Subject: bridge saw for single stone workshops

Hello,

We are a small firm that builds stone machinery to order, each machine for one workshop. Our customers cut worktops, steps and sills from granite, marble and engineered stone. They want a bridge saw with three program-controlled axes that stands on an ordinary workshop floor. We expect to sell 40 a year and want to build each for no more than EUR 40,000.

Typical slabs are 3.0 x 1.6 m and 30 mm thick. The heaviest load is 520 kg and the thickest stone 140 mm. The saw must cut along and across the slab, make mitres, and now and then cut with the disc lying flat. Angles change a few times a day; one person must manage that without tools. Edges should be straight within 0.5 mm over 3 m. Travel along and across should reach 10 m/min.

Customers own diamond discs from 350 to 500 mm, all with a 60 mm bore. They run the large ones at 1400 rpm and the small ones at up to 2800 rpm.

Slabs arrive standing. The machine must take them over at 65 degrees from level or steeper and have them ready for cutting within a minute, with one operator.

The bay is 6.0 m wide, 4.5 m deep and 3.0 m high, with plain concrete that is not quite level. Foundation work is out of the question. The cranes we hire lift 4 t, and we want to set the machine down in one piece.

The supply is 400 V three-phase, 18 kW. Water comes at 3 bar through a 10 mm hose. Expect abrasive slurry everywhere, eight hours a day. The front stays open for loading, so its protection should follow ISO 13855.

Please send us a design that we can build with ordinary workshop suppliers.

Regards

**Design reasoning**

**What has to move**

The bay settles the layout. If the table travelled under a fixed bridge, a 1.9 m table with 2 m of travel would take 3.9 m before anyone could stand in front. So the stone lies still and the bridge moves over it on two side walls. The table is 3400 x 1900 mm, which leaves 200 mm beyond a 3.0 m slab at each end. Granite 30 mm thick over the whole deck weighs 3.4 x 1.9 x 0.03 x 2700 = 523 kg, so the 520 kg load case is a full deck.

Free-standing walls would need anchoring and aligning on a prepared floor. I weld walls, base and runways into one frame on twelve M20 jacks. It is made of S235 box section and plate. At 40 a year no casting pattern or press tool pays, so parts are sawn, laser-cut, bent, turned or milled. Closed sections have vents for galvanising before paint.

The disc hangs 437 mm ahead of the bridge beam's centre. To reach the rear of the table, the runways must run 600 mm past the walls. With the carriage at one end, about 6.3 kN stands 370 mm out on the 152 mm square runway, which sags F L³/3EI = 0.03 mm.

**Keeping the cut straight**

The bridge beam is a 203 x 356 mm box with 9.5 mm walls. The carriage, slide and head weigh about 380 kg; over a 4.69 m span they bend it F L³/48EI = 0.23 mm. A 203 mm square box of the same wall would give 0.87 mm.

Milling seats on a 4.6 m beam needs a large machine, and the cost target argues against it. I set the long rails in line on 1.5 mm of filled epoxy. Only the short carriage and slide are milled after welding.

With the head at 180 degrees the motor hangs out in front. The moment on the bridge rails is then about 1.1 kN m. The rails are 260 mm apart, so each pair of blocks takes about 4.2 kN, and four size-30 blocks carry the carriage.

For the long axes I compare screw and rack. A 32 mm ball screw 4 m long whirls below 500 rpm, while a 10 mm lead needs 1000 rpm. Racks win. A 750 W, 3000 rpm servo gives 2.4 N m. Through 40:1 and a 50 mm pinion that is about 3.5 kN after losses, at 3000/40 x π x 50 = 11.8 m/min. Accelerating the 980 kg bridge at 1 m/s² takes 1 kN and the cut about 0.5 kN. The bridge has a motor at each end, and each end homes on its own sensor.

The slide needs 333 mm to bring a 350 mm disc down to the deck; I give it 340 mm. The same servo, with a brake, drives a 32 x 5 screw through 3:1 for about 8 kN, against 2.8 kN of hanging weight. One aluminium lantern holds the screw's bearing and its reducer, with both pilots bored in one chucking.

**A head set by hand**

Two more servo axes would turn and tilt the head, but angles change only a few times a day. Hand setting saves that money. A tapered plunger finds 0, 90 and 180 degrees, and two levers clamp the angles between. The disc's centre lies on the turning axis, so a quarter turn does not shift the cut. An 80:1 worm tilts the disc through 90 degrees in 20 turns of a handwheel. It locks itself, and a lever keeps the cut's load off it.

Cutting depth governs the motor. A standard frame with a 132 mm shaft height would leave 250 - 132 = 118 mm under a 500 mm disc. I buy a low saw motor, 13.2 kW, that reaches only 80 mm below its shaft. Yoke and guard end 92 mm below, so 158 mm of disc stands free. The motor drives the disc directly from an inverter, with 13,200/(2π x 46.7) = 45 N m at 2800 rpm.

**Taking a standing slab**

The table tilts 75 degrees about two bearings on the front base beam. An electric screw jack could lift it, but its thread would sit in the slurry. I use one hydraulic cylinder, 100 mm bore and 50 mm rod. At 60 bar it pushes 47 kN on a 288 mm lever, or 13.5 kN m. Table and slab ask (4,650 + 5,200) N x 0.64 m = 6.3 kN m.

The slab's centre passes over the hinge at about 67 degrees, and from about 70 degrees table and slab together pull on the rod. The cylinder therefore carries a valve that holds both ways.

For cutting, the ram pulls the flat table down on six adjustable rests. Its own force is up to 5,890 mm² x 6 MPa = 35 kN; on the 288 mm lever that presses the rear row, 1,329 mm from the hinge, with 35 x 288/1,329 = 7.6 kN. Four rests stand in the rear row, because that row carries most of the load. The deck is three plywood boards that the disc may score. Two arms swing up at the front edge to hold the standing slab.

The table may rise only with the bridge at the rear, the slide up, and the head upright on its first index. Sensors check three of these, and the slide motor's absolute encoder the fourth.

**Slurry, cables and service**

Fabric bellows cover every rail, and a hood covers the slide. The disc guard and flanges are stainless. Two cable chains carry leads and water to the carriage; the saw's lead and the hose then drop through the hollow swivel shaft. Three distributors grease blocks, racks and nut. The cabinet hangs on the right wall, with a filter fan and sealed door.

The frame is levelled first. Table, Y rails and bridge follow, then the slide with its carriage as one unit, then the head. Covers and bellows go on late. In service, the bellows pull off their tape, and four knobs free the guard cover for a disc change.

**Check against the request**

- **Slab size:** met. Starting and ending clear of the stone, a 500 mm disc cuts through 30 mm slabs of up to 3248 x 1748 mm. With the slab on the front stops, the disc ends about 42 mm short of clear there. Such a cross cut therefore starts at the rear, and the disc lifts out of the finished cut; nobody has to push a 390 kg slab.
- **520 kg:** met by the lift, 13.5 against 6.3 kN m flat. At 75 degrees the lever is still 176 mm, for 8.3 kN m.
- **140 mm stone:** met, 154 mm with the disc 4 mm into the deck. The jointed water nozzles hang lower than the guard and must be bent up first, as they must for a 350 mm disc.
- **Angles, one person, no tools:** met for the setting. Cutting with the disc flat is met only in thick stone: the disc stays at least 71 mm above the deck, because the cap on the guard's cover is then under it. Thinner stone must be packed up.
- **Discs and speeds:** met. The flange's spigot fits the 60 mm bore, and the motor is specified for 1400 and 2800 rpm. The deck screws lie 5 mm down, but at full stroke a 350 mm disc would go 7 mm in, so the control stops every disc 4 mm in, by the diameter and the tilt angle entered for it. At 45 degrees a 500 mm disc meets the deck after 183 mm of stroke, upright after 258 mm. Unless the tilt sensor sees the disc upright, the slide therefore stays up until the angle is entered. Where the guard's cap hangs lower than the disc, the control stops the cap above the deck.
- **10 m/min:** met, 11.8 available.
- **Straight within 0.5 mm:** to be tested. I estimate that slide and carriage give a quarter of a millimetre under 500 N.
- **Standing slab:** met at 75 degrees. The lift takes 38 s at the planned 2 degrees a second, to be timed.
- **Bay:** met, about 5.32 x 4.04 x 2.64 m. The open cabinet door brings the width to about 5.98 m, so the saw's left side must then stand right at the edge of the bay.
- **Floor:** met by the jacks, which level about 37 mm down and 58 mm up. Even if four of the 100 mm pads carried saw and slab, 38 kN, they would press on the concrete with only about 1 N/mm².
- **Crane:** the mass is met at 3300 kg, which leaves 700 kg of the 4 t for spreader and slings; the lift itself is to be tested. Bridge, runways and the rest put the centre of gravity at (980 x 1.8 + 380 x 1.55 + 1800 x 0.53)/3160 = 1.05 m. Eyes in the wall gussets, 490 mm up, would lie below it and under the bellows' edge, so the saw could roll over in its slings. The four plates that close the runways therefore rise above the bellows and hold the eyes at 1.79 m. Should two eyes take the whole weight, 16.2 kN at 606 mm behind the wall bends the runway with 9.8 kN m, or 43 N/mm². The lift still needs a spreader that keeps all four slings upright, and a trial. The bay's height leaves only 0.36 m above the saw for spreader, hook and lift, so the way in has to be settled with the buyer first.
- **18 kW:** missed at full load. The saw draws about 15.2 kW at 87 % efficiency, the three feed motors of a cut at an angle 2.25 kW and the controls 0.6 kW. That makes 18.05 kW before the losses of inverter and drives. The inverter must hold the saw's power lower, at a limit still to be worked out and then tested. The pump never runs with the saw.
- **Water at 3 bar and slurry for eight hours a day:** to be tested, both for the flow that reaches the disc and for how well bellows, seals and cabinet keep slurry out.
- **ISO 13855:** missed. The light beams stand about 390 mm from the disc's nearest position. With a 2 s stop the rule asks 1600 x 2 + 850 = 4050 mm, which this bay cannot give. A front gate that stays locked until the disc has stopped is the remedy, and I would not release the saw without one. The rear between the side fences is open too, and needs a wall or a fence. The model has neither gate nor rear fence. How a gate about 4.8 m wide opens in this bay and is locked has still to be worked out, and the buyer has to accept a front that no longer stays open and say whether a wall stands behind the saw.
- **EUR 40,000:** not costed; parts and working hours must be priced before release. The hand-set head and the epoxy beds serve it.

design.py (build123d, millimetres) builds the pieces and their assembly, and ends with product, the parts list, where each made piece names the folder of its shop programs. Part 1 of 6:

FILE: design.py
"""Emmedue a one-piece bridge saw for stone: bridge (Y), carriage (X) and slide (Z) under servo control
a disc head that is indexed and tilted by hand, and a hydraulic tilting table."""

import math
from functools import cache
from itertools import pairwise

from build123d import *


# ---------------------------------------------------------------- stock and threads
IN = 25.4
GA16, GA14, GA11 = 1.52, 1.9, 3.04  # sheet gauges
T5, T6, T10, T13, T16, T19 = 4.76, 6.35, 9.53, 12.7, 15.88, 19.05  # plate, and walls of box sections
BOX_CORNER = 2  # outside corner radius of a box section, in walls
VENT, VENT_END = 12, 120  # galvanising vents in closed sections
PITCH = {3: 0.5, 4: 0.7, 5: 0.8, 6: 1, 8: 1.25, 10: 1.5, 12: 1.75, 14: 2, 16: 2, 20: 2.5}
CLEAR = {3: 3.4, 4: 4.5, 5: 5.5, 6: 6.6, 8: 9, 10: 11, 12: 13.5, 14: 15.5, 16: 17.5}
CLINCH_HOLE, DOWEL_FIT = 5.4, 0.03  # for an M4 self-clinching nut; a dowel's hole is reamed so much under
G14, G14_PITCH = 13.16, 1.337  # ISO 228 G1/4
SKIM = 0.5  # what the mill takes off a seat
SENSOR_L, SENSOR_REACH, SENSOR_GAP = 56, 40, 2  # an M12 sensor's length; from its nut to its face, and on to its target
SIDES = (-1, 1)
PX, NX, PY, NY, UP, DOWN = (1, 0, 0), (-1, 0, 0), (0, 1, 0), (0, -1, 0), (0, 0, 1), (0, 0, -1)

# ---------------------------------------------------------------- base and walls
MID_Y = 100
WALL_X, WALL_HALF, WALL_TOP, POST = 2385, 900, 1450, 6 * IN
WALL_IN, WALL_OUT, POST_Y = WALL_X - POST / 2, WALL_X + POST / 2, WALL_HALF - POST / 2
FOOT_Z = 75
FOOT_TOP = FOOT_Z + T19
POST_MID = (FOOT_TOP + WALL_TOP) / 2
FOOT_PLATE, JACK_X, JACK_Y = (290, 240), 110, 935
FOOT_PAD, FOOT_PAD_H, FOOT_PAD_R, DIMPLE, DIMPLE_DEEP, JACK = 100, 1.5 * IN, 10, 21, 8, 140
BASE_Z, BASE_W, BASE_H, BASE_HALF = 195, 4 * IN, 6 * IN, 790
BASE_TOP, BASE_MID = BASE_Z + BASE_H, BASE_Z + BASE_H / 2
SKIN_HALF, SKIN_Z = 780, (355, 1480)
PANEL_HALF, PANEL_Z, PANEL_T, PANEL_FIELD, PANEL_R = 750, (380, 1445), 6, (1290, 850), 60
PANEL_FIELD_Z, PANEL_SCREW_Y, PANEL_SCREW_Z = 868, 720, (410, 750, 1090, 1400)
PANEL_SHOULDER, PANEL_PLAY = (7, PANEL_T + 0.2), 1  # its screws tighten on their shoulders, steel on steel, and leave the plastic room to expand
GUSSET = [(0, 130), (70, 130), (140, 200), (140, BASE_TOP), (60, 850), (30, 870), (0, 870)]
HOIST_Z, HOIST_EYE, HOIST_R = 1790, 25, 40  # lifting eyes, in ears of the runway plates: over the centre of gravity and the bellows

# ---------------------------------------------------------------- table
TABLE_X, TABLE_L, TABLE_W, TABLE_TOP = -150, 3400, 1900, 674
DECK_T, BOARDS, BOARD_W, DECK_SCREW_X = 25, 3, 1133, (-470, 0, 470)
DECK_SUNK = 5  # the screws lie under the disc's score
FRAME_W, FRAME_H, FRAME_INSET = 2 * IN, 4 * IN, 10
FRAME_L, FRAME_D = TABLE_L - 2 * FRAME_INSET, TABLE_W - 2 * FRAME_INSET
FRAME_Z = TABLE_TOP - DECK_T - FRAME_H
FRAME_MID = FRAME_Z + FRAME_H / 2
STRINGER_Y = (-690, -230, 230, 690)
SPAR_X, SPAR_W, SPAR_H, SPAR_NOSE, SPAR_REAR = 400, 5 * IN, 3 * IN, 20, 930
SPAR_Z = FRAME_Z - SPAR_H
CHANNEL_X, CHANNEL_W = -125, 1.5 * IN
CROSS_X, REST_PAD, REST_ROD = (-1660, -600, 600, 1660), 64, 200
REST_Y = (-540, STRINGER_Y[-1])  # two rests in front; four under the last stringer, where the ram pulls the table down on them
PILLOW_H, PILLOW_L, PILLOW_W, PILLOW_BOLTS, PILLOW_FOOT = 49.2, 184, 54, 137, 18  # UCP208
PILLOW_RING, HINGE_SLEEVE, HINGE_SPACER = (-19, 30.2), 14, 3  # the UC208's inner ring stands out further on its collar's side
HINGE_Y, HINGE_Z, HINGE_PAD, HINGE_RIB_X = MID_Y - BASE_HALF + BASE_W / 2, BASE_TOP + T16 + PILLOW_H, (70, 190), 24
PIN_D, LUG_GAP, LUG_R, LUG_BORE = 40, 67, 40, 40.6
PIN_GRIP, PIN_GROOVE = LUG_GAP + 2 * T13 + 0.8, (37.5, 2)  # DIN 471 groove
RAM_FOOT, RAM_HEAD, RAM_D, RAM_BORE, RAM_ROD = (-470, 170), (160, 420), 115, 100, 50
TABLE_TILT, RAM_STROKE, RAM_PISTON, RAM_PORTS = 75, 345, (100, 150), (120, 170)  # the piston meets its gland at this tilt
CENTRE_PLATE, CENTRE_Y, CENTRE_JACKS, CENTRE_LEG = (260, 395), -572, (92, 158), 5 * IN
STOP_X, STOP_ARM, STOP_H, STOP_KNOB, STOP_PIN_R, STOP_SCREW = 735, 210, 84, 165, 28, (63, 28)
STOP_PIN_D, STOP_PIN_ANGLE, STOP_SWING = 10, -45, 100  # the raised arm leans past centre on its pin
STOP_BOSS, STOP_SLEEVE = 23.812, (24, 16.5)

# ---------------------------------------------------------------- guides and feed drives
# The long rails are set in line on a bed of steel-filled epoxy, and so are the saddles on their blocks; the short rails' seats are milled after welding.
BED, BED_W, RAIL_GROOVE = 1.5, 34, 2
GROOVE_PLAY = 0.5  # what lies in a groove or pocket is pushed against one flank, and clears the other by so much
RAIL_W, RAIL_H, RAIL_PITCH, RAIL_SEAT = 28, 26, 80, 14  # size 30 profile rail, ISO 12090
BLOCK_W, BLOCK_H, BLOCK_L, BLOCK_HOLES = 60, 45, 97, 40
RACK_W, RACK_LINE, RACK_PITCH, RACK_SEAT, PINION_D = 24, 22, 125, 17, 50  # module 2, 25 teeth
REDUCER, REDUCER_PILOT, REDUCER_BOLTS, REDUCER_FLANGE, REDUCER_L = (110, 84), 70, (94, 64), 10, 115
OUTPUT_D, OUTPUT_L = 20, 60
SERVO, SERVO_BOLTS, SERVO_FLANGE, SERVO_L, SERVO_SHAFT, BRAKE_L = 80, 64, 8, 135, 19, 40
FEED_RATIO, LIFT_RATIO, SCREW_D, SCREW_LEAD = 40, 3, 32, 5
BUFFER_D, BUFFER_L, BUFFER_GAP, HOME_CAM = 40, 30, 10, (39, 25)
DISTRIBUTOR, DISTRIBUTOR_SCREW, GREASE_WAY = (30, 110, 25), 45, 20

# ---------------------------------------------------------------- runways (Y)
RUN_Y, RUN_L = 225, 2750
RUN_PAD_Y, RUN_PAD_W, RUN_PAD_L, RUN_LUG = 280, 4.5 * IN, 2630, 35
RUN_TOP = WALL_TOP + POST + T13
Y_RAIL_X, Y_RAIL_L, Y_RACK_X, Y_RACK_L, Y_BLOCK, Y_SENSOR_X = -38, 2560, 26, 2250, 100, 3.5
Y_PINION_X = Y_RACK_X + RACK_LINE / 2 + PINION_D / 2
Y_BELLOWS_W, Y_BELLOWS_Z, Y_FOLDS, X_FOLDS, Z_FOLDS = 270, (1452, 1750), 30, 40, (13, 10)
BELLOWS_FRAME, BELLOWS_FRAME_W, FOLD_OPEN = 3, 20, 0.92  # at the end of the stroke a pleat is drawn out to so much of its flat length
CAP_SKIRT, CAP_DEPTH, CAP_BEVEL = 26, 58, 35
Y_RANGE = (-750, 1250)  # the disc goes from 90 before the table to 10 behind it

# ---------------------------------------------------------------- bridge (X)
SADDLE_Y, SADDLE_HALF, SADDLE_TOP = 120, 150, RUN_TOP + 2 * BED + BLOCK_H + T19
SADDLE_RIB_Y, Y_BUFFER_Z = 45, SADDLE_TOP - T19 / 2 - RUN_TOP
SHROUD_X, SHROUD_HALF, SHROUD_GAP = 102, 40, 5  # round each Y pinion
BRIDGE_L, BRIDGE_W, BRIDGE_H, BRIDGE_FACE = 4600, 8 * IN, 14 * IN, 45
BRIDGE_Y, BRIDGE_MID, BRIDGE_TOP = BRIDGE_FACE + BRIDGE_W / 2, SADDLE_TOP + BRIDGE_H / 2, SADDLE_TOP + BRIDGE_H
X_PAD_Y, X_RAIL_L, X_RAIL_Z, X_RACK_L = BRIDGE_FACE - T16, 4400, 130, 3625
X_RACK_Z = BRIDGE_MID - PINION_D / 2 - RACK_LINE / 2
X_BUFFER, BEAM_PORT_Z, END_DISTRIBUTOR = (23, BRIDGE_MID + 62), 110, (2170, 1960)
END_HALF, END_FRONT, END_Z, END_BEVEL, END_SEAM, END_SCREW_Y = 145, -60, (1455, 2082), (40, 82), 40, 60
END_REAR, END_ARCH = SADDLE_Y + SADDLE_HALF + GA14, (105, 1715)
X_BELLOWS = [(END_SEAM, 1645), (-56, 1645), (-56, 1995), (-19, 2076), (END_SEAM, 2076)]
CAR_X, X_RANGE = 30, (-1850, 1650)  # the disc goes from the table's left edge to 100 beyond its right

# ---------------------------------------------------------------- carriage and slide (Z)
CAR_BACK = X_PAD_Y - BED - BLOCK_H + SKIM
CAR_FRONT, CAR_HALF, CAR_Z, X_BLOCK, X_MOTOR = CAR_BACK - T19, {-1: 275, 1: 293}, (1645, 2078), 225, 243
CAR_SCREW_Z, CAR_SENSOR, CAR_PORT, CAR_PORT_D, CAR_GREASE_X = (1680, 1970), (170, CAR_FRONT, 1782), (225, 2050), 34, 60
LAND_W, TOOLING_HOLE, CAR_TOOLING, SLIDE_TOOLING = 80, 6.6, (180, (1668, 2056)), (160, (1650, 2400))  # milled seats, and holes to screw the plates down by
COVER_IN, COVER_CHAMFER, COVER_TOP = 200, (30, 35), 2085
COVER_SIDES = {side: [(front, 1642), (front, 1895), (-215, COVER_TOP)] for side, front in zip(SIDES, (-290, -370))}
COVER_SLOT, COVER_SLOT_AT, HOOD_EYE, HOOD_EYE_AT = (34, 10), (-70, 2050), 8, (-215, 2385)
RISER_W, RISER_T, RISER_L = 2.5 * IN, 53, 350
Z_GRIP = RISER_T + T19 - 2 * SKIM
SLIDE_BACK = CAR_FRONT + SKIM - RISER_T - BLOCK_H + RAIL_GROOVE
SLIDE_FRONT, SLIDE_HALF, SLIDE_Z = SLIDE_BACK - T19, 193, (1580, 2595)
Z_RAIL_X, Z_RAIL_L, Z_RAIL_MID, Z_BLOCK, Z_TRAVEL = 112, 720, 2035, 125, 340
Z_GROOVE, Z_GROOVE_X, Z_SENSOR = (Z_RAIL_L + 30, RAIL_W + GROOVE_PLAY), Z_RAIL_X - GROOVE_PLAY / 2, (-165, SLIDE_FRONT, 2030)
SCREW_Y, NUT_Z, NUT_D, NUT_L, NUT_FLANGE, NUT_BOLTS = -85, 1700, 50, 40, 12, 65
Z_BUFFER, Z_BUFFER_GAP = (37, 50, 30), 5  # a ring on the screw beyond each end of the nut's stroke
SCREW_END = NUT_Z - NUT_FLANGE - Z_BUFFER_GAP - Z_BUFFER[2]
NUT_BRACKET_HALF, SUPPORT_SEAT_Z, SUPPORT_D, SUPPORT_BOLTS = 60, 2130, 63, 57
LANTERN_W, LANTERN_D, LANTERN_H, LANTERN_BOLTS, KEY_HOLE = 4.5 * IN, 94, 180, (84, 100), 14  # between the screw's bearing and its reducer
LANTERN_BACK, LIFT_SEAT_Z = SLIDE_BACK - RAIL_GROOVE - SCREW_Y, SUPPORT_SEAT_Z + LANTERN_H
LIFT_PILOT_R, SUPPORT_PILOT_R, LEAD_IN = (REDUCER_PILOT + 0.05) / 2, (SUPPORT_D + 0.05) / 2, 0.5
LANTERN_BORE = [(LIFT_PILOT_R + LEAD_IN, LANTERN_H), (LIFT_PILOT_R, LANTERN_H - LEAD_IN), (LIFT_PILOT_R, LANTERN_H - 8), (33, LANTERN_H - 8), (33, 35),
                (SUPPORT_PILOT_R, 33), (SUPPORT_PILOT_R, LEAD_IN), (SUPPORT_PILOT_R + LEAD_IN, 0)]
LANTERN_POCKET, POCKET_R = (LANTERN_H + GROOVE_PLAY, 140), 11
LANTERN_POCKET_Z = LIFT_SEAT_Z - LANTERN_POCKET[0] / 2
Z_FRAME_HALF, Z_FRAME_D, Z_FRAME_W, Z_FRAME_TOP = 168, 118, 20, 2465
HOOD_HALF, HOOD_CHAMFER, HOOD_SCREW_Z = SLIDE_HALF + GA14, (35, 40), (1610, 2250, 2580)
HOOD = [(-440, 1578), (-480, 1638), (-480, 1930), (-360, 2585), (-330, 2635)]
HOOD_TOP = HOOD[-1][1]
HEAD_LANE_X, MOTOR_LANE_X, LANE_Y, LANE_PORT = -95, 105, 35, (84, 40)  # where cables enter the hood
HEAD_LANE_Y = -310  # where they drop to the head, in front of the slide's ribs
END_PORT, CHAIN_NOTCH = 112, (110, 116)  # where they enter the right bridge end, and where their chain passes the left one

# ---------------------------------------------------------------- head
C_Y, SPINDLE_Z, HEAD_TURN = -290, 1182, -15
YOKE_TOP, YOKE_HALF, YOKE_FRONT, YOKE_REAR, YOKE_R, YOKE_CORNER, SKIRT_H = 377, 124, -126, 215, 19.05, 40, 51
YOKE_UNDER, CHEEK_IN, CHEEK_FRONT, CHEEK_KNEE, CHEEK_R = YOKE_TOP - T19, YOKE_HALF - T19, 45, 85, 92  # a 500 disc stands 158 below the cheeks
WEB_Y, WEB_FOOT, WEB_ARCH = 56, 93, [(60, 230), (25, 312)]
HOUSING_Z, HOUSING_D, HOUSING_BOLTS = SPINDLE_Z + YOKE_TOP + 13, 127, 152
HOUSING = [(50, 0), (61, 0), (61, -4), (64, -4), (64.5, -3.5), (64.5, 0), (88, 0), (88, 20), (63.5, 20), (63.5, 187), (62.5, 188), (50.5, 188), (50, 187.5), (50, 161), (45, 161), (45, 38), (50, 38)]
SWIVEL_SHAFT = [(20, -8), (24.5, -8), (25, -7.5), (25, 0), (60, 0), (60, 12), (37.5, 12), (37.5, 27), (36.5, 28), (32.51, 28), (32.51, 52), (32.49, 53), (32.49, 194), (31, 194), (31, 198), (32.49, 198),
                (32.49, 210.5), (31, 212), (20, 212)]
YOKE_PILOT, INDEX_PILOT = 2 * SWIVEL_SHAFT[3][0] + 0.04, 2 * HOUSING[5][0] + 0.1  # spigots centre the yoke on the shaft and the index plate on the housing
SWIVEL_SHELF_Z, SWIVEL_SHELF_R, SWIVEL_RIB_X, SWIVEL_BOLTS, SWIVEL_BORE = (HOUSING_Z + 20, 1730), 105, 95, 96, 40
SLIDE_RIB_KNEE, SLIDE_RIB_TOP, SLIDE_RIB_TIP = 2100, 2400, 30
INDEX_R, INDEX_CUT_R, INDEX_TRACK, INDEX_PIN = 120, 106, 94, 10
PLUNGER_ANGLE, CLAMP_ANGLES, C_STOP_ANGLE, STOP_D, LEVER_L = -90, ((-30, 200), (-150, -50)), -45, 16, 100  # of each lever, its place and its handle
C_STOP_R = INDEX_CUT_R + STOP_D / 2 + 1
OVERRUN = 0.4  # degrees by which the swivel passes its end holes before the stop meets
TILT_Y, BOSS_L, BOSS_BOLTS, BOSS_PILOT, TRUNNION_BOLTS, TRUNNION_PILOT = 210, 60, 115, 90, 42, 20
TILT_CLAMP, TILT_POINTER, POINTER_D, LEFT_HEEL, NIPPLE_AT = (100, 45), (106, 30), 4, (135, 35), (46, 30)
LEVER_WASHER = (17, 45, 6)  # DIN 6340, thick enough to bridge the slot
LEFT_PIN_D, LEFT_PIN_L, FLANGE_BOLTS, FLANGE_T = 25, 75, 99, 13  # UCFL205
GEAR_FLANGE, GEAR_FLANGE_T, GEAR_PILOT, GEAR_BOLTS, GEAR_FACE = 160, 11, 110, 130, 80.5  # output flange FE of an NMRV 063
BOSS = [(36, 0), (44.9, 0), (44.9, T19), (GEAR_FLANGE / 2, T19), (GEAR_FLANGE / 2, BOSS_L), (GEAR_PILOT / 2 - 0.02, BOSS_L), (GEAR_PILOT / 2 - 0.02, 63.5), (54.5, 64),
        (30.3, 64), (30.3, 52), (35, 52), (35, 1)]
BUSH = [(30.05, -1.5), (40, -1.5), (40, 0), (35.04, 0), (35.04, 39), (34.5, 40), (30.5, 40), (30.05, 39.5)]
CRADLE_OUT = CHEEK_IN - 2
CRADLE_IN, CRADLE_HALF, CRADLE_R, CRADLE_TONGUE = CRADLE_OUT - T16, 115, 90, (-74, 52)
TILT_STOP_Z = TILT_Y - WEB_Y - T19  # the height of both stop bolts' heads: one meets the web's left leg from below, the other its right leg from behind
TILT_STOP_AT = [(-88, WEB_Y + T19 / 2), (80, TILT_Y + 103)]
TILT_SENSOR_AT = (70, 98)
WORM_X, WORM_HUB, WORM_CENTRES, WORM_ANGLE, WORM_RATIO, HANDWHEEL_D = CHEEK_IN + BOSS_L + GEAR_FACE, 112, 63, 38, 80, 180
HUB_SEAT = WORM_X - WORM_HUB / 2 - CRADLE_OUT
TRUNNION = [(0, -8), (9, -8), (TRUNNION_PILOT / 2 - 0.01, -7), (TRUNNION_PILOT / 2 - 0.01, 0), (29, 0), (29.99, 1), (29.99, 63), (29, 64), (20, 64), (20, HUB_SEAT),
            (12.49, HUB_SEAT), (12.49, 191), (11.5, 192), (0, 192)]
KEY_AT, KEY_L, KEY_W, KEY_H, KEY_DEEP = 145, 70, 8, 7, 4  # DIN 6885
MOTOR_HALF, MOTOR_Z, MOTOR_Y, MOTOR_FEET, MOTOR_BOLTS = 74, (-80, 90), (33, 440), (50, 80), 74
DISC_D, DISC_BORE, DISC_T, SEGMENTS, ARBOR_D = 500, 60, 2.8, 36, 35
INNER_FLANGE = [(17.52, -22), (35, -22), (80, -16), (80, -DISC_T / 2), (29.98, -DISC_T / 2), (29.98, 5.5), (29.5, 6), (17.52, 6)]
TOMMY_D, TOMMY_DEEP, TOMMY_Z = 8, 15, -9
OUTER_FLANGE = [(30.1, DISC_T / 2), (80, DISC_T / 2), (80, 7), (35, 15), (15.5, 15), (15.5, 7), (30.1, 7)]
GUARD = [(-275, -60), (-275, 100), (-105, 275), (105, 275), (275, 100), (275, -CHEEK_R)]
GUARD_HALF, GUARD_BACK, SPACER = GUARD[-1][0], MOTOR_Y[0] - T6, 60
GUARD_FRONT = GUARD_BACK - SPACER
KNOBS = [(-262, -25), (-118, 238), (118, 238), (262, -65)]
MANIFOLD, MANIFOLD_Z, MANIFOLD_PORT = (IN, 2 * IN, 32), -14, 14
FRINGE_Z, FRINGE_L, FRINGE_T, VALVE_AT, VALVE_OUTLET = -42, 150, 3, (68, 284), 9
NOZZLES = ([(0, 0, 0), (5, -6, -60), (-28, -22, -118), (-130, -28, -122), (-245, -22, -100)], [(0, 0, 0), (2, 28, -52), (-3, 62, -100), (-35, 45, -142), (-150, 12, -130)])

# ---------------------------------------------------------------- fences
FENCE_X, FENCE_Y, FENCE_POST, FENCE_WALL, FENCE_Z = 2420, 1940, 2 * IN, T6, (10, 1410)
LEAF_H, LEAF_BAR, LEAF_WALL, LEAF_RAILS, LEAF_SCREW_Z = 1240, IN, 1.9, (-607.3, 308, 607.3), (-500, 0, 500)
LEAF_L = FENCE_Y - FENCE_POST / 2 - WALL_HALF
LEAF_Y = WALL_HALF + LEAF_L / 2
MESH_WIRE, MESH_GRID = 2.5, (50, 100)  # every second upright wire
YELLOW_X, YELLOW_Z, YELLOW_HALF, YELLOW_BEVEL, YELLOW_SCREW = (-72, 30), 760, 575, (45, 40), 360
BEAM_Z, BEAM_SCREW, SHOE_BOLT_Z, SHOE_H = (495, 990), 45, (35, 88), 110

# ---------------------------------------------------------------- cabinet, chains, power pack
CAB_X, CAB_Y, CAB_Z, CAB_LIP, DOOR_D, DOOR_INSET = (WALL_OUT, 2750), (-640, 40), (440, 1425), 22, 22, 8
CAB_BOLT_Y, CAB_RAIL_Z, CAB_SPACER, PLATE_MARGIN, EARTH_Y, EARTH_Z = (-545, -55), (520, 1350), 15, (70, 45), (-604, -60), 600
CAB_BRACKET, CAB_BRACKET_Y = (190, 298), (-625, 25)
PLATE_X = WALL_OUT + GA14 + CAB_SPACER + T5
SCREEN_AT, SCREEN, SCREEN_CUT, SCREEN_SCREWS = (2605, 1300), (236, 190), (200, 160), (218, 140)
BUTTON_X, BUTTON_PITCH, BUTTON_Z, SELECTOR_X, SELECTOR_PITCH, SELECTOR_Z = 2510, 31, 1130, 2560, 48, 1050
METER_AT, STOP_AT, ISOLATOR_AT, PANEL_HOLE, STOP_COLLAR = (2708, 1140), (2708, SELECTOR_Z), (2622, 920), 22.5, 1.5
ISOLATOR, ISOLATOR_SCREWS, SWITCH_D = 64, 48, 70
LOCK_Y, LOCK_Z, DOOR_HINGE_Z = -590, (510, 1370), (600, 1265)
FAN_X, FAN_Z, FAN, FAN_CUT, FAN_SCREWS = 2615, (600, 1220), 204, 177, 192
MAINS_PORT, LOW_PORT, ROOF_PORT, GLAND_HOLE = (2610, -585), (2600, -450), (2640, -48), 63.5
CHAIN_W, CHAIN_H, CHAIN_LINK, CHAIN_WALL, CHAIN_EAR = 100, 50, 66, 1.5, 68
Y_CHAIN_X, Y_CHAIN_FOOT, Y_CHAIN_BEND, Y_CHAIN_HEAD = 2638, 200, (965, 190, 22), 245
X_CHAIN_FOOT, X_CHAIN_BEND, X_CHAIN_HEAD = 60, (-1335, 145, 22), CAR_X - 265
TRAY_W, TRAY_H, TRAY_Y, TRAY_ARM_Y, TRAY_ARM, TRAY_PORT_Y = 164, 72, (-110, 1190), (250, 650), 1.5 * IN, 90
ARM_X, ARM_Y, LAMP = (2440, 2730), (50, 245), (2655, 90)
ARM_POST = (2495, 225)
MAST_X, MAST_W, BRACKET_X, BRACKET_TOP, MAST_DISTRIBUTOR = -187.5, 2 * IN, -250, 2605, 2195
DUCT_X, DUCT_W, DUCT_H, DUCT_WALL = (140, 2200), 4 * IN, CHAIN_H + 0.8, 1.9
LANE_Z = BRACKET_TOP - T6 - CHAIN_H / 2
INLET_Y = 500
PACK_X, PACK_Y, PACK_Z, TANK_D = 2660, 500, 375, 180
PACK_SHELF_Z, PACK_BOLTS = PACK_Z - 65, (45, 20)
# switchgear on the mounting plate: width, height, depth, then y and z of each
DEVICES = {
    "Servo drive": (55, 170, 170, [(y, 1200) for y in (-490, -420, -350, -280)]),
    "Inverter": (180, 260, 190, [(-125, 1165)]),
    "PLC": (160, 100, 80, [(-440, 920)]),
    "Safety relay": (45, 100, 110, [(-310, 920)]),
    "Power supply": (70, 125, 120, [(-225, 920)]),
    "Breaker": (54, 90, 75, [(-180, 730)]),
    "Branch breaker": (54, 90, 75, [(-100, 730), (-415, 730)]),
    "Motor protector": (45, 90, 80, [(-520, 730)]),
    "Pump contactor": (45, 90, 85, [(-470, 730)]),
    "Contactor": (55, 90, 95, [(-275, 730), (-355, 730)]),
    "Braking resistor": (220, 40, 30, [(-390, 1048)]),
    "Terminal strip": (380, 50, 45, [(-300, 590)]),
}
DEVICE_EAR = 14
BOARD_PLUGS = {"supply": (-28, 32), "commands": (8, 32), "brake": (-27, -32), "table": (0, -32), "water": (27, -32)}
BOARD, BOARD_AT, BOARD_HOLES, BOARD_T, BOARD_CORNER, BOARD_SPACER = (100, 80), (-95, 920), (90, 70), 1.6, 2, 10


# ================================================================ features
def seats(points, way):
    """Places whose z points the given way: out of the work, for a screw."""
    return [Plane(origin=p, z_dir=way).location for p in points]


def within(frames, places):
    return [f * p for f in frames for p in places]


def row(length, pitch):
    count = int(length // pitch)
    return [(k - (count - 1) / 2) * pitch for k in range(count)]


def grid(a, b):
    return [(i * a / 2, j * b / 2) for i in SIDES for j in SIDES]


def polar(r, angle):
    return r * math.cos(math.radians(angle)), r * math.sin(math.radians(angle))


def circle(d, count, start=0):
    return [polar(d / 2, start + k * 360 / count) for k in range(count)]


def block(xs, ys, zs, mode=Mode.ADD):
    with Locations((sum(xs) / 2, sum(ys) / 2, sum(zs) / 2)):
        Box(abs(xs[1] - xs[0]), abs(ys[1] - ys[0]), abs(zs[1] - zs[0]), mode=mode)


def rod(d, z0, z1, places=(Pos(),), mode=Mode.ADD):
    with Locations(*[p * Pos(0, 0, (z0 + z1) / 2) for p in places]):
        Cylinder(d / 2, abs(z1 - z0), mode=mode)


def bore(d, z0, z1, places=(Pos(),)):
    rod(d, z0, z1, places, Mode.SUBTRACT)


def drill(places, d, depth, start=0):
    """Holes under the seats, from start to depth."""
    bore(d, -depth, -start, places)


def tap_blind(places, m, depth, start=0):
    """Blind threads, with the core hole that runs on under them."""
    drill(places, m, depth, start)
    drill(places, round(m - PITCH[m] + 0.01, 1), depth + 2.5 * PITCH[m], depth)


def countersink(places, m, depth, below=0):
    """For ISO 10642 screws, whose heads lie so far below the face."""
    drill(places, CLEAR[m], depth)
    sunk = (2.25 * m - CLEAR[m]) / 2 + below
    with Locations(*[p * Pos(0, 0, -sunk / 2) for p in places]):
        Cone(CLEAR[m] / 2, CLEAR[m] / 2 + sunk, sunk, mode=Mode.SUBTRACT)


def turned(profile, mode=Mode.ADD):
    """A half section (radius, height), turned about z."""
    with BuildSketch(Plane.XZ) as section:
        Polygon(*profile, align=None)
    revolve(section.sketch, Axis.Z, mode=mode)


def prism(plane, outline, start, end, mode=Mode.ADD):
    """An outline on a plane, extruded from start to end along its normal."""
    with BuildSketch(plane.offset(start)) as section:
        Polygon(*outline, align=None)
    extrude(section.sketch, end - start, dir=plane.z_dir, mode=mode)


def rounded(w, h, r, z0, z1, at=(0, 0), mode=Mode.ADD):
    with BuildSketch(Plane.XY.offset(z0)) as section:
        with Locations(at):
            RectangleRounded(w, h, r)
    extrude(section.sketch, z1 - z0, mode=mode)


def hexagon(flats, z0, z1, mode=Mode.ADD):
    prism(Plane.XY, circle(flats / math.cos(math.pi / 6), 6), z0, z1, mode)


def box_section(plane, w, h, wall, length):
    """A length of box section about the plane's origin."""
    with BuildSketch(plane) as section:
        RectangleRounded(w, h, BOX_CORNER * wall)
        RectangleRounded(w - 2 * wall, h - 2 * wall, (BOX_CORNER - 1) * wall, mode=Mode.SUBTRACT)
    extrude(section.sketch, length / 2, both=True)


def vents(length, h, wall):
    """In the underside of a section that lies along x."""
    drill(seats([(s * (length / 2 - VENT_END), 0, -h / 2) for s in SIDES], DOWN), VENT, wall)


def lug_outline(centre, r, foot):
    """The hull of an eye and the corners of its foot."""
    with BuildSketch() as lug:
        with Locations(centre):
            Circle(r)
        Polygon(tangent(centre, r, foot[0], 1), *foot, tangent(centre, r, foot[-1], -1), centre, align=None)
    return lug.sketch


def tangent(centre, r, point, side):
    """Where a line from the point touches the circle."""
    dx, dy = point[0] - centre[0], point[1] - centre[1]
    x, y = polar(r, math.degrees(math.atan2(dy, dx) - side * math.acos(r / math.hypot(dx, dy))))
    return centre[0] + x, centre[1] + y


def folded(facets, t, inside, r=None, beside=()):
    """Sheet of thickness t behind the given outer facets, each bent from the first earlier one that shares an edge with it.
    Other shared edges, and those shared with the facets beside, are corner seams. The first facet looks away from inside."""
    r = r or t
    loops = [[Vector(p) for p in facet] for facet in [*facets, *beside]]
    sides = lambda loop: list(pairwise(loop + loop[:1]))
    normal = lambda loop: sum((a.cross(b) for a, b in sides(loop)), Vector()).normalized()

    def shared(one, other):
        for i, (a, b) in enumerate(sides(one)):
            way = (b - a).normalized()
            for j, (c, d) in enumerate(sides(other)):
                low, high = sorted(((c - a).dot(way), (d - a).dot(way)))
                if max((c - a).cross(way).length, (d - a).cross(way).length) < 1e-4 and min(high, (b - a).length) - max(low, 0) > 1:
                    return i, j, (d - c).dot(way) > 0

    if normal(loops[0]).dot(loops[0][0] - Vector(inside)) < 0:
        loops[0].reverse()
    setbacks, bends = [[0] * len(loop) for loop in loops], []
    for k, loop in enumerate(loops[1:], 1):
        near = [p for p in range(min(k, len(facets))) if shared(loops[p], loop)]
        if near and shared(loops[near[0]], loop)[2]:
            loop.reverse()
        for p in near:
            i, j, _ = shared(loops[p], loop)
            a, b = sides(loops[p])[i]
            angle = normal(loops[p]).get_angle(normal(loop))
            convex = normal(loops[p]).cross(normal(loop)).dot(b - a) > 0
            slope = math.tan(math.radians(angle / 2))
            if p == near[0] and k < len(facets):
                setbacks[p][i] = setbacks[k][j] = (r + t * convex) * slope
                bends.append((p, i, k, j, angle, convex))
            else:
                setbacks[p][i] = setbacks[k][j] = t * slope + (0.3 if k < len(facets) else 0)
    flats, parts = [], []
    for loop, backs in zip(loops[: len(facets)], setbacks):
        n = normal(loop)
        lines = [(a + n.cross(b - a).normalized() * s, (b - a).normalized()) for (a, b), s in zip(sides(loop), backs)]
        flats.append([p + u * ((q - p).cross(v).dot(n) / u.cross(v).dot(n)) for (p, u), (q, v) in pairwise(lines[-1:] + lines)])
        parts.append(Solid.extrude(Face(Wire.make_polygon(flats[-1])), n * -t))
    for p, i, k, j, angle, convex in bends:
        (a, b), n = sides(flats[p])[i], normal(loops[p])
        way = (b - a).normalized()
        low, high = sorted((c - a).dot(way) for c in sides(flats[k])[j])
        before, after = (t * any(bend[:2] == (p, (i + s) % len(flats[p])) for bend in bends) for s in SIDES)  # reliefs where two bends meet
        a, b = a + way * max(low, before), a + way * min(high, (b - a).length - after)
        hinge = Axis(a - n * (r + t), way) if convex else Axis(a + n * r, -way)
        parts.append(Solid.revolve(Face(Wire.make_polygon([a, b, b - n * t, a - n * t])), angle, hinge))
    return parts[0].fuse(*parts[1:])


def band(a, b):
    """The facets between two lines of points."""
    return [[p, q, v, u] for (p, q), (u, v) in zip(pairwise(a), pairwise(b))]


def shifted(line, by):
    """An open line of points, moved to its right."""
    ways = [(Vector(b) - Vector(a)).normalized() for a, b in pairwise(line)]
    rights = [Vector(w.Y, -w.X) for w in ways[:1] + ways + ways[-1:]]
    return [tuple(Vector(p) + (a + b) * (by / (1 + a.dot(b))))[:2] for p, (a, b) in zip(line, pairwise(rights))]


# ================================================================ places
WALLS = [Pos(-WALL_X, MID_Y) * Rot(0, 0, 180), Pos(WALL_X, MID_Y)]  # x points outward
RUNWAYS = [Pos(-WALL_X, RUN_PAD_Y, RUN_TOP) * Rot(0, 0, 180), Pos(WALL_X, RUN_PAD_Y, RUN_TOP)]
SADDLES = [Pos(-WALL_X, SADDLE_Y, SADDLE_TOP) * Rot(0, 0, 180), Pos(WALL_X, SADDLE_Y, SADDLE_TOP)]
ENDS = [Pos(s * WALL_X, 0, 0) for s in SIDES]
TABLE, CAR = Pos(TABLE_X, 0, 0), Pos(CAR_X, 0, 0)
HEAD = Pos(CAR_X, C_Y, SPINDLE_Z) * Rot(0, 0, HEAD_TURN)
ARBOR = HEAD * Plane.XZ.location
TILT = Pos(0, TILT_Y, 0) * Plane.YZ.location  # in the head: z runs along the tilt axis
GEARBOX = HEAD * Pos(0, TILT_Y, 0) * Rot(-WORM_ANGLE, 0, 0)
WORM = GEARBOX * Pos(WORM_X, 0, WORM_CENTRES) * Plane.XZ.location
HOUSING_AT = Pos(CAR_X, C_Y, HOUSING_Z)
SCREW_AT = Pos(CAR_X, SCREW_Y, 0)
CORNERS = [(sx, sy) for sy in SIDES for sx in SIDES]  # the two in front come first
BEAM_Y = [MID_Y + s * (BASE_HALF - BASE_W / 2) for s in SIDES]

JACK_HOLES = [(s * JACK_X, POST_Y - JACK_Y) for s in SIDES]
FOOT_PLATES = within(WALLS, [Rot(0, 0, a) * Pos(0, -POST_Y, FOOT_Z) for a in (0, 180)])
CENTRE_AT = Pos(TABLE_X, CENTRE_Y, FOOT_Z)
CENTRE_HOLES = grid(2 * CENTRE_JACKS[0], 2 * CENTRE_JACKS[1])
JACKS = within(FOOT_PLATES, [Pos(*p, -FOOT_Z) for p in JACK_HOLES]) + [CENTRE_AT * Pos(*p, -FOOT_Z) for p in CENTRE_HOLES]
PANEL_SCREWS = seats([(-POST / 2 - T5 - PANEL_T, y, z) for y, z in [(s * PANEL_SCREW_Y, z) for s in SIDES for z in PANEL_SCREW_Z] + [(0, PANEL_SCREW_Z[0]), (0, PANEL_SCREW_Z[-1])]], NX)
RESTS = [Pos(TABLE_X + x, y, BASE_TOP) for x in (CROSS_X[0], CROSS_X[-1]) for y in REST_Y] + [Pos(TABLE_X + x, REST_Y[1], BASE_TOP) for x in CROSS_X[1:-1]]
HINGES = [Pos(TABLE_X + s * SPAR_X, HINGE_Y, HINGE_Z) for s in SIDES]
PILLOW_SEATS = seats([(0, s * PILLOW_BOLTS / 2, PILLOW_FOOT - PILLOW_H) for s in SIDES], UP)
RAM_L = math.dist(RAM_FOOT, RAM_HEAD)
RAISED_HEAD = Vector(HINGE_Y, HINGE_Z) + (Vector(RAM_HEAD) - Vector(HINGE_Y, HINGE_Z)).rotate(Axis.Z, TABLE_TILT)
RAM_GLAND = RAM_PISTON[1] + (RAISED_HEAD - Vector(RAM_FOOT)).length - RAM_L
RAM_WAY = (0, (RAM_HEAD[0] - RAM_FOOT[0]) / RAM_L, (RAM_HEAD[1] - RAM_FOOT[1]) / RAM_L)
RAM = Plane((TABLE_X, *RAM_FOOT), x_dir=PX, z_dir=RAM_WAY).location
PIVOTS = [p * Pos(-PIN_GRIP / 2, 0, 0) * Plane.YZ.location for p in [*HINGES, Pos(TABLE_X, *RAM_HEAD), Pos(TABLE_X, *RAM_FOOT)]]
BOARD_X = row(TABLE_L, TABLE_L / BOARDS - 1e-9)
DECK_SCREWS = seats([(x, s * (FRAME_D - FRAME_W) / 2, 0) for x in DECK_SCREW_X for s in SIDES], UP)
STOPS = [Pos(TABLE_X + s * STOP_X, -FRAME_D / 2, FRAME_MID) for s in SIDES]
STOP_PIN = polar(STOP_PIN_R, STOP_PIN_ANGLE)
TABLE_SENSOR = Plane((TABLE_X + SPAR_X + SPAR_W / 2 + SENSOR_GAP + SENSOR_REACH, BEAM_Y[1], SPAR_Z + 20), x_dir=PY, z_dir=PX).location  # sees the right spar while the table lies flat

Y_RAILS = within(RUNWAYS, [Pos(Y_RAIL_X, 0, BED) * Rot(0, 0, 90)])
Y_RACKS = within(RUNWAYS, [Pos(Y_RACK_X, 0, 0) * Rot(0, 0, -90)])
Y_BLOCK_SEATS = [Pos(Y_RAIL_X, s * Y_BLOCK, -T19 - BED - BLOCK_H) * Rot(0, 0, 90) for s in SIDES]
X_PADS = [Pos(0, X_PAD_Y, BRIDGE_MID + s * X_RAIL_Z) * Plane.XZ.location for s in SIDES]
X_RAILS = within(X_PADS, [Pos(0, 0, BED)])
X_RACK = Pos(sum(X_RANGE) / 2 + X_MOTOR, X_PAD_Y, X_RACK_Z) * Plane.XZ.location
X_BLOCK_SEATS = within(X_RAILS, [Pos(s * X_BLOCK, 0, 0) for s in SIDES])
Z_RAIL_SEATS = [Plane((s * Z_RAIL_X, SLIDE_BACK - RAIL_GROOVE, Z_RAIL_MID), x_dir=UP, z_dir=PY).location for s in SIDES]
Z_BLOCK_SEATS = within(Z_RAIL_SEATS, [Pos(BRIDGE_MID - Z_RAIL_MID + s * Z_BLOCK, 0, 0) for s in SIDES])
Y_DRIVE_SEAT = Pos(Y_PINION_X, 0, 0) * Rot(0, 0, 90)
Y_DRIVES = within(SADDLES, [Y_DRIVE_SEAT])
X_DRIVE_SEAT = Plane((X_MOTOR, CAR_FRONT, BRIDGE_MID), x_dir=UP, z_dir=NY).location
FEED_DRIVES = [*Y_DRIVES, CAR * X_DRIVE_SEAT]
LANTERN_AT, LIFT_DRIVE = SCREW_AT * Pos(0, 0, SUPPORT_SEAT_Z), SCREW_AT * Pos(0, 0, LIFT_SEAT_Z)
LANTERN_SEATS = seats([(x, SLIDE_FRONT - SCREW_Y, LANTERN_H / 2 + z) for x, z in grid(*LANTERN_BOLTS)], NY)
COUPLING_Z = LIFT_SEAT_Z - OUTPUT_L
COUPLING_SCREWS = seats([(-OUTPUT_D / 2 - 12, 0, COUPLING_Z + z) for z in (-22, 18)], NX)
KEY_HOLES = seats([(-LANTERN_W / 2, 0, seat.position.Z - SUPPORT_SEAT_Z) for seat in COUPLING_SCREWS], NX)
DRIVES = [*FEED_DRIVES, LIFT_DRIVE]
REDUCER_SEATS = seats([(x, y, REDUCER_FLANGE) for x, y in grid(*REDUCER_BOLTS)], UP)
SERVO_SEATS = seats([(x, y, REDUCER_L + SERVO_FLANGE) for x, y in grid(SERVO_BOLTS, SERVO_BOLTS)], UP)
NUT_SEATS = seats([(x, y, NUT_Z - NUT_FLANGE) for x, y in circle(NUT_BOLTS, 8)[:2] + circle(NUT_BOLTS, 8)[3:6] + circle(NUT_BOLTS, 8)[7:]], DOWN)
SUPPORT_SEATS = seats([(x, y, SUPPORT_SEAT_Z - 15) for x, y in grid(SUPPORT_BOLTS, SUPPORT_BOLTS)], DOWN)
# a distributor's y points up, and its outlets down: at the bridge's left and right end, and on the carriage's mast
DISTRIBUTORS = [Plane(p, x_dir=NX, z_dir=PY).location for p in [*[(s * END_DISTRIBUTOR[0], BRIDGE_FACE + BRIDGE_W, END_DISTRIBUTOR[1]) for s in SIDES], (CAR_X + MAST_X, CAR_FRONT + MAST_W, MAST_DISTRIBUTOR)]]
DISTRIBUTOR_SEATS = [Pos(0, s * DISTRIBUTOR_SCREW, DISTRIBUTOR[2]) for s in SIDES]


def rail_seats(length):
    return [Pos(x, 0, RAIL_SEAT) for x in row(length, RAIL_PITCH)]


def rack_seats(length):
    return [Pos(x, 0, RACK_SEAT) for x in row(length, RACK_PITCH)]


def block_seats(grip):
    return [Pos(x, y, BLOCK_H + grip) for x, y in grid(BLOCK_HOLES, BLOCK_HOLES)]


def end_seats(side):
    """Screws of a bridge end's covers, in the saddle's outer (1) or inner (-1) edge."""
    return seats([(side * END_HALF, s * END_SCREW_Y, -T19 / 2) for s in SIDES], (side, 0, 0))


def cover_seats(side):
    return seats([(side * (CAR_HALF[side] + GA14), CAR_BACK - T19 / 2, z) for z in CAR_SCREW_Z], (side, 0, 0))


def hood_seats(side):
    return seats([(side * HOOD_HALF, SLIDE_BACK - T19 / 2, z) for z in HOOD_SCREW_Z], (side, 0, 0))


INDEX_SEATS = seats([(x, y, -T10) for x, y in circle(HOUSING_BOLTS, 6)], DOWN)
HOUSING_HOLES = [Pos(*h) for h in circle(HOUSING_BOLTS, 6, 30)]
SWIVEL_SEATS = seats([(x, y, YOKE_UNDER) for x, y in circle(SWIVEL_BOLTS, 6)], DOWN)
PLUNGER_SEAT = seats([(*polar(INDEX_TRACK, PLUNGER_ANGLE), YOKE_UNDER)], DOWN)[0]
CLAMP_SEATS = [Plane((*polar(INDEX_TRACK, a), YOKE_UNDER), x_dir=polar(1, handle), z_dir=DOWN).location for a, handle in CLAMP_ANGLES]
C_STOP = Pos(*polar(C_STOP_R, C_STOP_ANGLE), YOKE_UNDER + 1)
SWIVEL_SENSOR = Pos(*polar(C_STOP_R, C_STOP_ANGLE), T19)  # in the lower shelf; it sees the stop pin while the disc lies along the bridge
BOSS_HOLES, GEAR_HOLES = circle(BOSS_BOLTS, 4, -WORM_ANGLE), circle(GEAR_BOLTS, 4, 45 - WORM_ANGLE)
BOSS_SEATS = within([TILT], seats([(x, y, CHEEK_IN) for x, y in BOSS_HOLES], DOWN))
GEAR_SEATS = [Pos(x, y, BOSS_L) for x, y in GEAR_HOLES]
NIPPLE_SEAT = seats([(*polar(GEAR_FLANGE / 2, NIPPLE_AT[1]), NIPPLE_AT[0])], (*polar(1, NIPPLE_AT[1]), 0))[0]
TRUNNION_SEATS = seats([(x, y, -T16) for x, y in circle(TRUNNION_BOLTS, 6)], DOWN)
KEY_SEAT = Plane((0, TRUNNION[10][0] - KEY_DEEP, KEY_AT), x_dir=UP, z_dir=PY).location
TRUNNION_AT = TILT * Pos(0, 0, CRADLE_OUT)
LEFT_PIVOT, TILT_LEVER, POINTER = within([TILT], [Plane((*p, -YOKE_HALF), x_dir=way, z_dir=DOWN).location for p, way in (((0, 0), PX), (polar(*TILT_CLAMP), polar(1, TILT_CLAMP[1])), (polar(*TILT_POINTER), PX))])
FLANGE_SEATS = [Pos(s * FLANGE_BOLTS / 2, 0, FLANGE_T) for s in SIDES]
TICKS = [[(-YOKE_HALF, TILT_Y + y, z) for y, z in (polar(r, TILT_POINTER[1] + a) for r in (110, 115 if a % 5 else 119 if a % 15 else 123))] for a in range(91)]  # one to a degree
TILT_STOPS = [Pos(x, y, MOTOR_Z[1] + T16) for x, y in TILT_STOP_AT]
TILT_SENSOR = seats([(-YOKE_HALF, *TILT_SENSOR_AT)], NX)[0]  # flush in the left cheek; it sees the cradle's tongue while the disc is upright
MOTOR_SEATS = seats([(x, TILT_Y + y, MOTOR_Z[1] + T16) for x, y in grid(2 * MOTOR_FEET[0], 2 * MOTOR_FEET[1])], UP)
GUARD_SEATS = seats([(x, GUARD_BACK, z) for x, z in grid(MOTOR_BOLTS, MOTOR_BOLTS)], NY)
TOMMY_SEATS = [p for x, y in circle(2 * INNER_FLANGE[2][0], 4, 45) for p in seats([(x, y, TOMMY_Z)], (x, y, 0))]
GUARD_EARTH = Plane((-160, MOTOR_Y[0], 100), x_dir=UP, z_dir=PY).location
PILLAR_SEATS = seats([(x, GUARD_BACK, z) for x, z in KNOBS], NY)
MANIFOLD_AT = Pos(GUARD_HALF + MANIFOLD[0] / 2, 0, MANIFOLD_Z)
MANIFOLD_SEATS = seats([(MANIFOLD[0] / 2, 0, s * 8) for s in SIDES], PX)
FRINGE_SEATS = seats([(-GUARD_HALF - FRINGE_T - GA11, s * 16, FRINGE_Z) for s in SIDES], NX)
SHOULDER = (Vector(GUARD[4][0], 0, GUARD[4][1]) - Vector(GUARD[3][0], 0, GUARD[3][1])).normalized()
LASER_AT = Plane(Vector(GUARD[3][0], 0, GUARD[3][1]) + SHOULDER * 65, x_dir=SHOULDER, z_dir=(-SHOULDER.Z, 0, SHOULDER.X)).location
LASER_SEATS = [Pos(0, s * 19, 4) for s in SIDES]
VALVE_SEAT = Plane((YOKE_HALF, *VALVE_AT), x_dir=PY, z_dir=PX).location

FENCE_LINES = [-FENCE_X, FENCE_X, -FENCE_X, 2 * WALL_X - FENCE_X]  # the last stands inboard, clear of the power pack
FENCE_POSTS = [Pos(x, MID_Y + sy * FENCE_Y, 0) * Rot(0, 0, 90 + 90 * sy) for x, (_, sy) in zip(FENCE_LINES, CORNERS)]  # -y looks away from the wall
LEAVES = [Pos(x, MID_Y + sy * LEAF_Y, POST_MID) for x, (_, sy) in zip(FENCE_LINES, CORNERS)]
LEAF_SCREWS = [p for s in SIDES for p in seats([(0, s * (LEAF_L / 2 - LEAF_WALL), z) for z in LEAF_SCREW_Z], (0, -s, 0))]
SHOE_SEATS = seats([(0, -FENCE_POST / 2 - GA11, z) for z in SHOE_BOLT_Z], NY)
YELLOW_SPACERS = seats([(0, -FENCE_POST / 2, YELLOW_Z + s * YELLOW_SCREW) for s in SIDES], NY)
YELLOWS = [FENCE_POSTS[0] * Pos(0, 0, YELLOW_Z) * Rot(0, 180, 0), FENCE_POSTS[1] * Pos(0, 0, YELLOW_Z)]
BEAM_SEATS = seats([(0, -FENCE_POST / 2 - 4, z + s * BEAM_SCREW) for z in BEAM_Z for s in SIDES], NY)


def on_panel(x, z):
    return Pos(x, CAB_Y[0], z) * Plane.XZ.location


def on_plate(y, z):
    return Pos(PLATE_X, y, z) * Plane.YZ.location

def device_places(name):
    return [on_plate(*spot) for spot in DEVICES[name][3]]


def device_seats(name):
    return within(device_places(name), [Pos(0, s * (DEVICES[name][1] + DEVICE_EAR) / 2, 4) for s in SIDES])


BUTTONS = [on_panel(BUTTON_X + k * BUTTON_PITCH, BUTTON_Z) for k in range(6)]
SELECTORS = [on_panel(SELECTOR_X + k * SELECTOR_PITCH, SELECTOR_Z) for k in range(3)]
CONTROLS = [*BUTTONS, *SELECTORS, on_panel(*METER_AT), on_panel(*STOP_AT)]
SWITCH_AT = on_panel(*ISOLATOR_AT)
SWITCH_SEATS = [Pos(x, y, 8) for x, y in grid(ISOLATOR_SCREWS, ISOLATOR_SCREWS)]
SCREEN_SEATS = within([on_panel(*SCREEN_AT)], seats([(x, y, -GA14) for x, y in grid(*SCREEN_SCREWS)], DOWN))
CAB_BOLTS = seats([(PLATE_X, y, z) for y in CAB_BOLT_Y for z in CAB_RAIL_Z], PX)
DEVICE_SEATS = [p for name in DEVICES for p in device_seats(name)]
BOARD_SEATS = within([on_plate(*BOARD_AT)], [Pos(x, y, 0) for x, y in grid(*BOARD_HOLES)])
FANS = [Plane((FAN_X, CAB_Y[1], z), x_dir=NX, z_dir=PY).location for z in FAN_Z]
FAN_SEATS = [Pos(x, y, 6) for x, y in grid(FAN_SCREWS, FAN_SCREWS)]
GLANDS = seats([(*p, CAB_Z[0]) for p in (MAINS_PORT, LOW_PORT)], DOWN) + seats([(*ROOF_PORT, CAB_Z[1])], UP)
DOOR_X = CAB_X[1] + 2 + DOOR_D
DOOR_HINGES = [Pos(CAB_X[1] + 1, CAB_Y[1], z) for z in DOOR_HINGE_Z]
HINGE_SEATS = seats([(x, y, s * 22) for x, y in ((-14, 3), (12, 3 - DOOR_INSET)) for s in SIDES], PY)  # two in the shell, two in the door
LOCKS = seats([(DOOR_X, LOCK_Y, z) for z in LOCK_Z], PX)
EARTH_BOSSES = [Plane((x, y, EARTH_Z), x_dir=DOWN, z_dir=way).location for x, y, way in zip((WALL_OUT + GA14, DOOR_X - GA14), EARTH_Y, (PX, NX))]  # in shell and door
TRAY_Z = WALL_TOP + GA14
TRAY_SEATS = seats([(Y_CHAIN_X + s * CHAIN_EAR, y, TRAY_Z) for s in SIDES for y in TRAY_ARM_Y], UP)
# a chain's end bracket: x points into the chain, z away from what it is screwed to
CHAIN_ENDS = [
    Plane((Y_CHAIN_X, Y_CHAIN_FOOT, TRAY_Z), x_dir=PY, z_dir=UP).location,
    Plane((Y_CHAIN_X, Y_CHAIN_HEAD, END_Z[1]), x_dir=PY, z_dir=DOWN).location,
    Plane((X_CHAIN_FOOT, BRIDGE_Y, BRIDGE_TOP), x_dir=NX, z_dir=UP).location,
    Plane((X_CHAIN_HEAD, BRIDGE_Y, BRACKET_TOP - T6), x_dir=NX, z_dir=DOWN).location,
]
CHAIN_SEATS = [Pos(-45, s * CHAIN_EAR, 4) for s in SIDES]
INLET = Plane((WALL_OUT, INLET_Y, CAB_RAIL_Z[0]), x_dir=NY, z_dir=PX).location  # upright, and lower than the cabinet's vents
LAMP_AT = Pos(*LAMP, END_Z[1] + T6)
ARM_SEATS = [Pos(ARM_POST[0] + s * 14, ARM_POST[1], END_Z[1] + T6) for s in SIDES]
LANE_FLOOR, CABLE_PLATE_TOP = LANE_Z - LANE_PORT[1] / 2, HOOD_TOP - GA14 - 1
LAMP_SEATS = [Pos(s * 34, 0, 4) for s in SIDES]
PACK_SEATS = seats([(PACK_X + x, PACK_Y + y, PACK_SHELF_Z - T10) for x, y in grid(2 * PACK_BOLTS[0], 2 * PACK_BOLTS[1])], DOWN)


# ================================================================ base and walls
def make_base_beam():
    with BuildPart() as p:
        box_section(Plane.YZ, BASE_W, BASE_H, T10, 2 * WALL_IN)
        vents(2 * WALL_IN, BASE_H, T10)
    return p.part


def make_cross_member():
    length = 2 * (BASE_HALF - BASE_W)
    with BuildPart() as p:
        box_section(Plane.YZ, BASE_W, BASE_H, T6, length)
        vents(length, BASE_H, T6)
        drill(seats([(y - MID_Y, 0, BASE_H / 2) for y in REST_Y], UP), 22, T6)
    return p.part


def make_wall_post():
    length = WALL_TOP - FOOT_TOP
    with BuildPart() as p:
        box_section(Plane.XY, POST, POST, T10, length)
        drill(seats([(FENCE_X - WALL_X, -POST / 2, z) for z in LEAF_SCREW_Z], NY), 6, T10)
        drill(seats([(0, POST / 2, s * (length / 2 - 40)) for s in SIDES], PY), VENT, T10)
    return p.part


def make_wall_sill():
    length = 2 * (WALL_HALF - POST)
    with BuildPart() as p:
        box_section(Plane.YZ, POST, BASE_H, T10, length)
        vents(length, BASE_H, T10)
    return p.part


def make_cabinet_rail():
    length = 2 * (WALL_HALF - POST)
    with BuildPart() as p:
        Box(length, 2 * IN, IN)
        tap_blind(seats([(y - MID_Y, -IN, 0) for y in CAB_BOLT_Y], NY), 8, 15)
        tap_blind(seats([(INLET_Y - MID_Y, -IN, 0)], NY), 10, 18)
    return p.part


def make_cabinet_bracket():
    """Hooks over the sill, under the cabinet."""
    reach, low = CAB_BRACKET
    with BuildPart() as p:
        prism(Plane.XZ, [(-60, BASE_TOP), (0, BASE_TOP), (0, low), (reach, CAB_Z[0] - 12), (reach, CAB_Z[0]), (0, CAB_Z[0])], -T10 / 2, T10 / 2)
    return p.part


def make_wall_skin():
    with BuildPart() as p:
        block((-POST / 2 - T5, -POST / 2), (-SKIN_HALF, SKIN_HALF), SKIN_Z)
        drill(PANEL_SCREWS, 5, PANEL_T + T5)
    return p.part


def make_splash_panel():
    """A plastic frame on the wall, round a sunk field."""
    with BuildPart() as p:
        with BuildSketch(Plane.YZ.offset(-POST / 2 - T5)):
            with Locations((0, sum(PANEL_Z) / 2)):
                RectangleRounded(2 * PANEL_HALF, PANEL_Z[1] - PANEL_Z[0], 10)
            with Locations((0, PANEL_FIELD_Z)):
                RectangleRounded(*PANEL_FIELD, PANEL_R, mode=Mode.SUBTRACT)
        extrude(amount=-PANEL_T)
        drill(PANEL_SCREWS, PANEL_SHOULDER[0] + 2 * PANEL_PLAY, PANEL_T)
    return p.part


def make_wall_gusset():
    with BuildPart() as p:
        prism(Plane.XZ, GUSSET, -T10 / 2, T10 / 2)
    return p.part


def make_foot_plate():
    with BuildPart() as p:
        rounded(*FOOT_PLATE, 25, 0, T19, at=(0, -28))
        bore(20, 0, T19, [Pos(*h) for h in JACK_HOLES])
    return p.part


def make_centre_plate():
    with BuildPart() as p:
        rounded(*CENTRE_PLATE, 25, 0, T19)
        bore(20, 0, T19, [Pos(*h) for h in CENTRE_HOLES])
    return p.part
